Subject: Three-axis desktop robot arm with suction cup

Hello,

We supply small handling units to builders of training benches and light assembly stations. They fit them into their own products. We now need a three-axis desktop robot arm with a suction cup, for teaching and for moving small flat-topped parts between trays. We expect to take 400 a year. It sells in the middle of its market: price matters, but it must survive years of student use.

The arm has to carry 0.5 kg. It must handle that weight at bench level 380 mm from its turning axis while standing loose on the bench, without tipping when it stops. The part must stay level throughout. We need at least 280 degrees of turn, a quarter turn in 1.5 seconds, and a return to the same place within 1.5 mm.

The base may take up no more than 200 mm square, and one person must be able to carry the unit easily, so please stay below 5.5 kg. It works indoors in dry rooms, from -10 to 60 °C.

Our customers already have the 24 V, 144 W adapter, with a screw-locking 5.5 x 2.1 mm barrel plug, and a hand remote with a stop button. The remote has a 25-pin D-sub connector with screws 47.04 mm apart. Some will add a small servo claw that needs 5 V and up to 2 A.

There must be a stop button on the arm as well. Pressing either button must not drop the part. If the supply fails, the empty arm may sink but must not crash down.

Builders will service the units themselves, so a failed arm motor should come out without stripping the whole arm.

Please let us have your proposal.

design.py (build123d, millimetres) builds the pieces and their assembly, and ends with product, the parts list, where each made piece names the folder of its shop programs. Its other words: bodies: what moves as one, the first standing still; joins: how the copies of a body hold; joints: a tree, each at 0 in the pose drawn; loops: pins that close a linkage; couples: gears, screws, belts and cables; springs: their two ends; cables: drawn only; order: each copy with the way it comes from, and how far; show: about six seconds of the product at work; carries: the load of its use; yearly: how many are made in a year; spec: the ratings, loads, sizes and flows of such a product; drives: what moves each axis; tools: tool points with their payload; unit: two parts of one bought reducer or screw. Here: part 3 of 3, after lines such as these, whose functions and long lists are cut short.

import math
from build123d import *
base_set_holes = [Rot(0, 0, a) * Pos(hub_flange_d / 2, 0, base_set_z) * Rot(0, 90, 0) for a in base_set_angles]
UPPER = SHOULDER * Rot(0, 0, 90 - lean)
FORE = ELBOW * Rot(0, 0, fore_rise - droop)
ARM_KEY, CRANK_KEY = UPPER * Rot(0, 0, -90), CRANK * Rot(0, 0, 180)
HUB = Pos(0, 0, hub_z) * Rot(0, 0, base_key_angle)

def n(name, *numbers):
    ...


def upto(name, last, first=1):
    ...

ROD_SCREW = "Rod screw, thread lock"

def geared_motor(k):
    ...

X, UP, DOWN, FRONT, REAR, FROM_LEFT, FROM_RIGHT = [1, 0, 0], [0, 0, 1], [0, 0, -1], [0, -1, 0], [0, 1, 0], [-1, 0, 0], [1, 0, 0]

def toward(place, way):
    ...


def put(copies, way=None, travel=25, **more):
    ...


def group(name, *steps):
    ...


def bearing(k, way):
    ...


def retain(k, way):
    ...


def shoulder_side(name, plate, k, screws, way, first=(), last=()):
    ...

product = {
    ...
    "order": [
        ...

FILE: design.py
        group("right wrist cheek", put(n("Wrist cheek", 2)), bearing(11, FROM_LEFT)),
        group("left forearm side", put(n("Left forearm plate")), bearing(8, FROM_RIGHT), put(n(ROD_SCREW, 2), FROM_LEFT), put(n("Rod pin", 2), FROM_RIGHT),
              put(upto("Forearm standoff", 3), FROM_RIGHT), put(upto("Forearm standoff screw", 3), FROM_LEFT), put(n("Wrist pin"), FROM_RIGHT), put(n("Retaining ring", 3), FROM_LEFT, 10), put(n("Wrist spacer"), FROM_RIGHT, 55)),
        group("right forearm side", put(n("Right forearm plate")), bearing(9, FROM_LEFT)),
        group("right upper side", put(n("Right upper plate")), put(n("Home magnet", 2), FROM_RIGHT), put(n("Arm hub"), FROM_LEFT), put(upto("Arm hub screw", 4), FROM_RIGHT)),
        shoulder_side("left shoulder", "Left cheek", 3, upto("Shoulder gearbox screw", 4), FROM_LEFT, first=["Arm buffer pin"], last=["Arm buffer"]),
        shoulder_side("right shoulder", "Right cheek", 2, upto("Shoulder gearbox screw", 8, 5), FROM_RIGHT, last=["Thrust bush"]),
        group("floor", put(n("Turret floor")), put(upto("Cheek dowel", 4) + upto("Stop lug", 2), DOWN), put(geared_motor(1), UP, 35), put(upto("Base gearbox screw", 4), DOWN), put(n("Home switch"), DOWN, 35), put(n("Switch nut"), UP)),
        group("base bearing", put(n("Bearing housing")), put(n("Base bearing inner ring") + n("Base bearing outer ring"), UP), put(n("Base hub"), DOWN), put(n("Hub washer"), UP), put(upto("Hub washer screw", 4), UP)),
        group("arm", put(n("Left upper plate")), put(n("Shoulder bearing inner ring") + n("Shoulder bearing outer ring"), FROM_RIGHT), put(n("Crank hub"), FROM_RIGHT), put(upto("Upper standoff", 2), FROM_RIGHT),
              put(upto("Upper standoff screw", 2), FROM_LEFT), put(n("Elbow pin"), FROM_RIGHT), put(n("Retaining ring"), FROM_LEFT, 10), put(n("Shim"), FROM_RIGHT, 60),
              put(["@left forearm side"], FROM_RIGHT, 70), put(["@drive rod"], FROM_RIGHT, 55), *retain(2, FROM_RIGHT), put(["@crank"], FROM_RIGHT, 45), put(upto("Crank screw", 4) + n(ROD_SCREW), FROM_RIGHT),
              put(["@left wrist side"], FROM_RIGHT, 50), put(upto("Long spacer", 2), FROM_RIGHT, 60), put(["@wrist rod"], FROM_RIGHT, 40), put(["@elbow lever"], FROM_RIGHT, 35), put(n(ROD_SCREW, 5), FROM_RIGHT),
              put(["@level rod"], FROM_RIGHT), *retain(4, FROM_RIGHT), put(["@anchor"], FROM_RIGHT), put(n(ROD_SCREW, 3), FROM_RIGHT),
              put(n("Mast spacer", 2), FROM_RIGHT), put(["@right wrist cheek"], FROM_RIGHT), put(n("Wrist screw", 3, 4), FROM_RIGHT), put(n("Lever spacer") + n("Wrist spacer", 2), FROM_RIGHT, 30),
              put(["@right forearm side"], FROM_RIGHT), put(upto("Forearm standoff screw", 6, 4), FROM_RIGHT), put(n("Retaining ring", 4), FROM_RIGHT, 10), put(n("Shim", 2), FROM_RIGHT),
              put(["@right upper side"], FROM_RIGHT, 30), put(n("Upper standoff screw", 3, 4), FROM_RIGHT), put(n("Retaining ring", 2), FROM_RIGHT, 10),
              put(["@left shoulder"], FROM_LEFT, 35), put(["@right shoulder"], FROM_RIGHT, 35), put(upto("Anchor screw", 2), FROM_RIGHT),
              put(["@floor"], DOWN, 95), put(upto("Cheek screw", 4), DOWN), put(n("Hub set screw"), toward(ARM_KEY, X)), put(n("Hub set screw", 2), toward(CRANK_KEY, X)),
              put(["@base bearing"], DOWN, 30), put(upto("Housing screw", 6), DOWN), *[put(n("Base set screw", k), toward(HUB * hole, UP), 35) for k, hole in enumerate(base_set_holes, 1)]),
        put(n("Base plate")), put(n("Base buffer pin"), UP), put(n("Base buffer"), UP), put(n("Home magnet"), DOWN), put(upto("Foot", 4), DOWN), put(upto("Foot screw", 4), DOWN),
        put(["@arm"], UP, 30), put(upto("Base screw", 4), DOWN),
        group("pump", put(n("Vacuum pump")), put(n("Pump clip"), DOWN, 40)),
        put(["@pump"], FROM_RIGHT, 40), put(n("Pump screw"), FROM_RIGHT), put(n("Air valve"), FROM_RIGHT, 40), put(upto("Valve screw", 2), FROM_RIGHT),
        put(n("Cable clip", 7), REAR), put(n("Clip screw", 7), REAR), put(upto("Front post", 4), REAR), put(n("Controller board"), REAR), put(upto("Rear post", 4), REAR),
        put(n("Tool plate"), UP), put(upto("Tool screw", 4), UP),
        group("cup holder", put(n("Cup guide") + n("Cup stem") + n("Cup spring")), put(n("Guide nut"), UP, 40), put(n("Suction cup"), DOWN)),
        put(["@cup holder"], DOWN, 35), put(n("Guide nut", 2), UP, 30),
        group("upper arm cover", put(n("Upper arm cover")), put(n("Hose clip", 1, 2), toward(UPPER, (0, -1, 0)))),
        group("forearm cover", put(n("Forearm cover")), put(n("Hose clip", 3, 4), toward(FORE, (0, -1, 0)))),
        put(["@upper arm cover"], toward(UPPER, (0, 1, 0))), put(["@forearm cover"], toward(FORE, (0, 1, 0))),
        put(n("Arm cover screw", 1, 2, 5, 6), FROM_LEFT), put(n("Arm cover screw", 3, 4, 7, 8), FROM_RIGHT),
        put(upto("Cable clip", 6), FROM_RIGHT), put(upto("Clip screw", 6), FROM_RIGHT), put(n("Tool plug"), FROM_RIGHT),
        group("rear panel", put(n("Rear panel")), put(n("Clinch nut"), FROM_RIGHT, 10), put(n("Clinch nut", 2), FROM_LEFT, 10), put(n("Clinch nut", 3), FRONT, 10),
              put(n("Hose grip screw"), FROM_RIGHT), put(n("Hose grip"), FROM_LEFT), put(n("Hose grip nut"), FROM_LEFT), put(n("Supply jack") + n("Power switch") + n("Stop button") + n("Cable clip", 8), REAR, 35),
              put(n("Jack nut") + n("Stop button nut") + n("Remote socket"), FRONT, 35), put(upto("Jack post", 2) + n("Clip screw", 8), REAR)),
        put(["@rear panel"], REAR, 45), put(upto("Panel screw", 4), REAR),
        put(n("Left turret cover"), FROM_LEFT, 45), put(n("Right turret cover"), FROM_RIGHT, 45), put(upto("Front cover screw", 4), FRONT), put(n("Side cover screw"), FROM_LEFT), put(n("Side cover screw", 2), FROM_RIGHT),
    ],
    "show": [
        {"move": {"base": -80, "shoulder": 25, "forearm": 25}, "seconds": 1.1},
        {"move": {"shoulder": 58, "forearm": 46}, "seconds": 0.8},
        {"move": {"shoulder": 20, "forearm": 10}, "seconds": 0.8},
        {"move": {"base": 85}, "seconds": 1.9},
        {"move": {"shoulder": 42, "forearm": 58}, "seconds": 0.9},
        {"move": {"shoulder": 10, "forearm": 5}, "seconds": 0.9},
        {"move": {"base": 0, "shoulder": 0, "forearm": 0}, "seconds": 1},
    ],
    "spec": {"grams": 5200, "volts": 24, "watts": 144, "celsius": [-10, 60]},
}
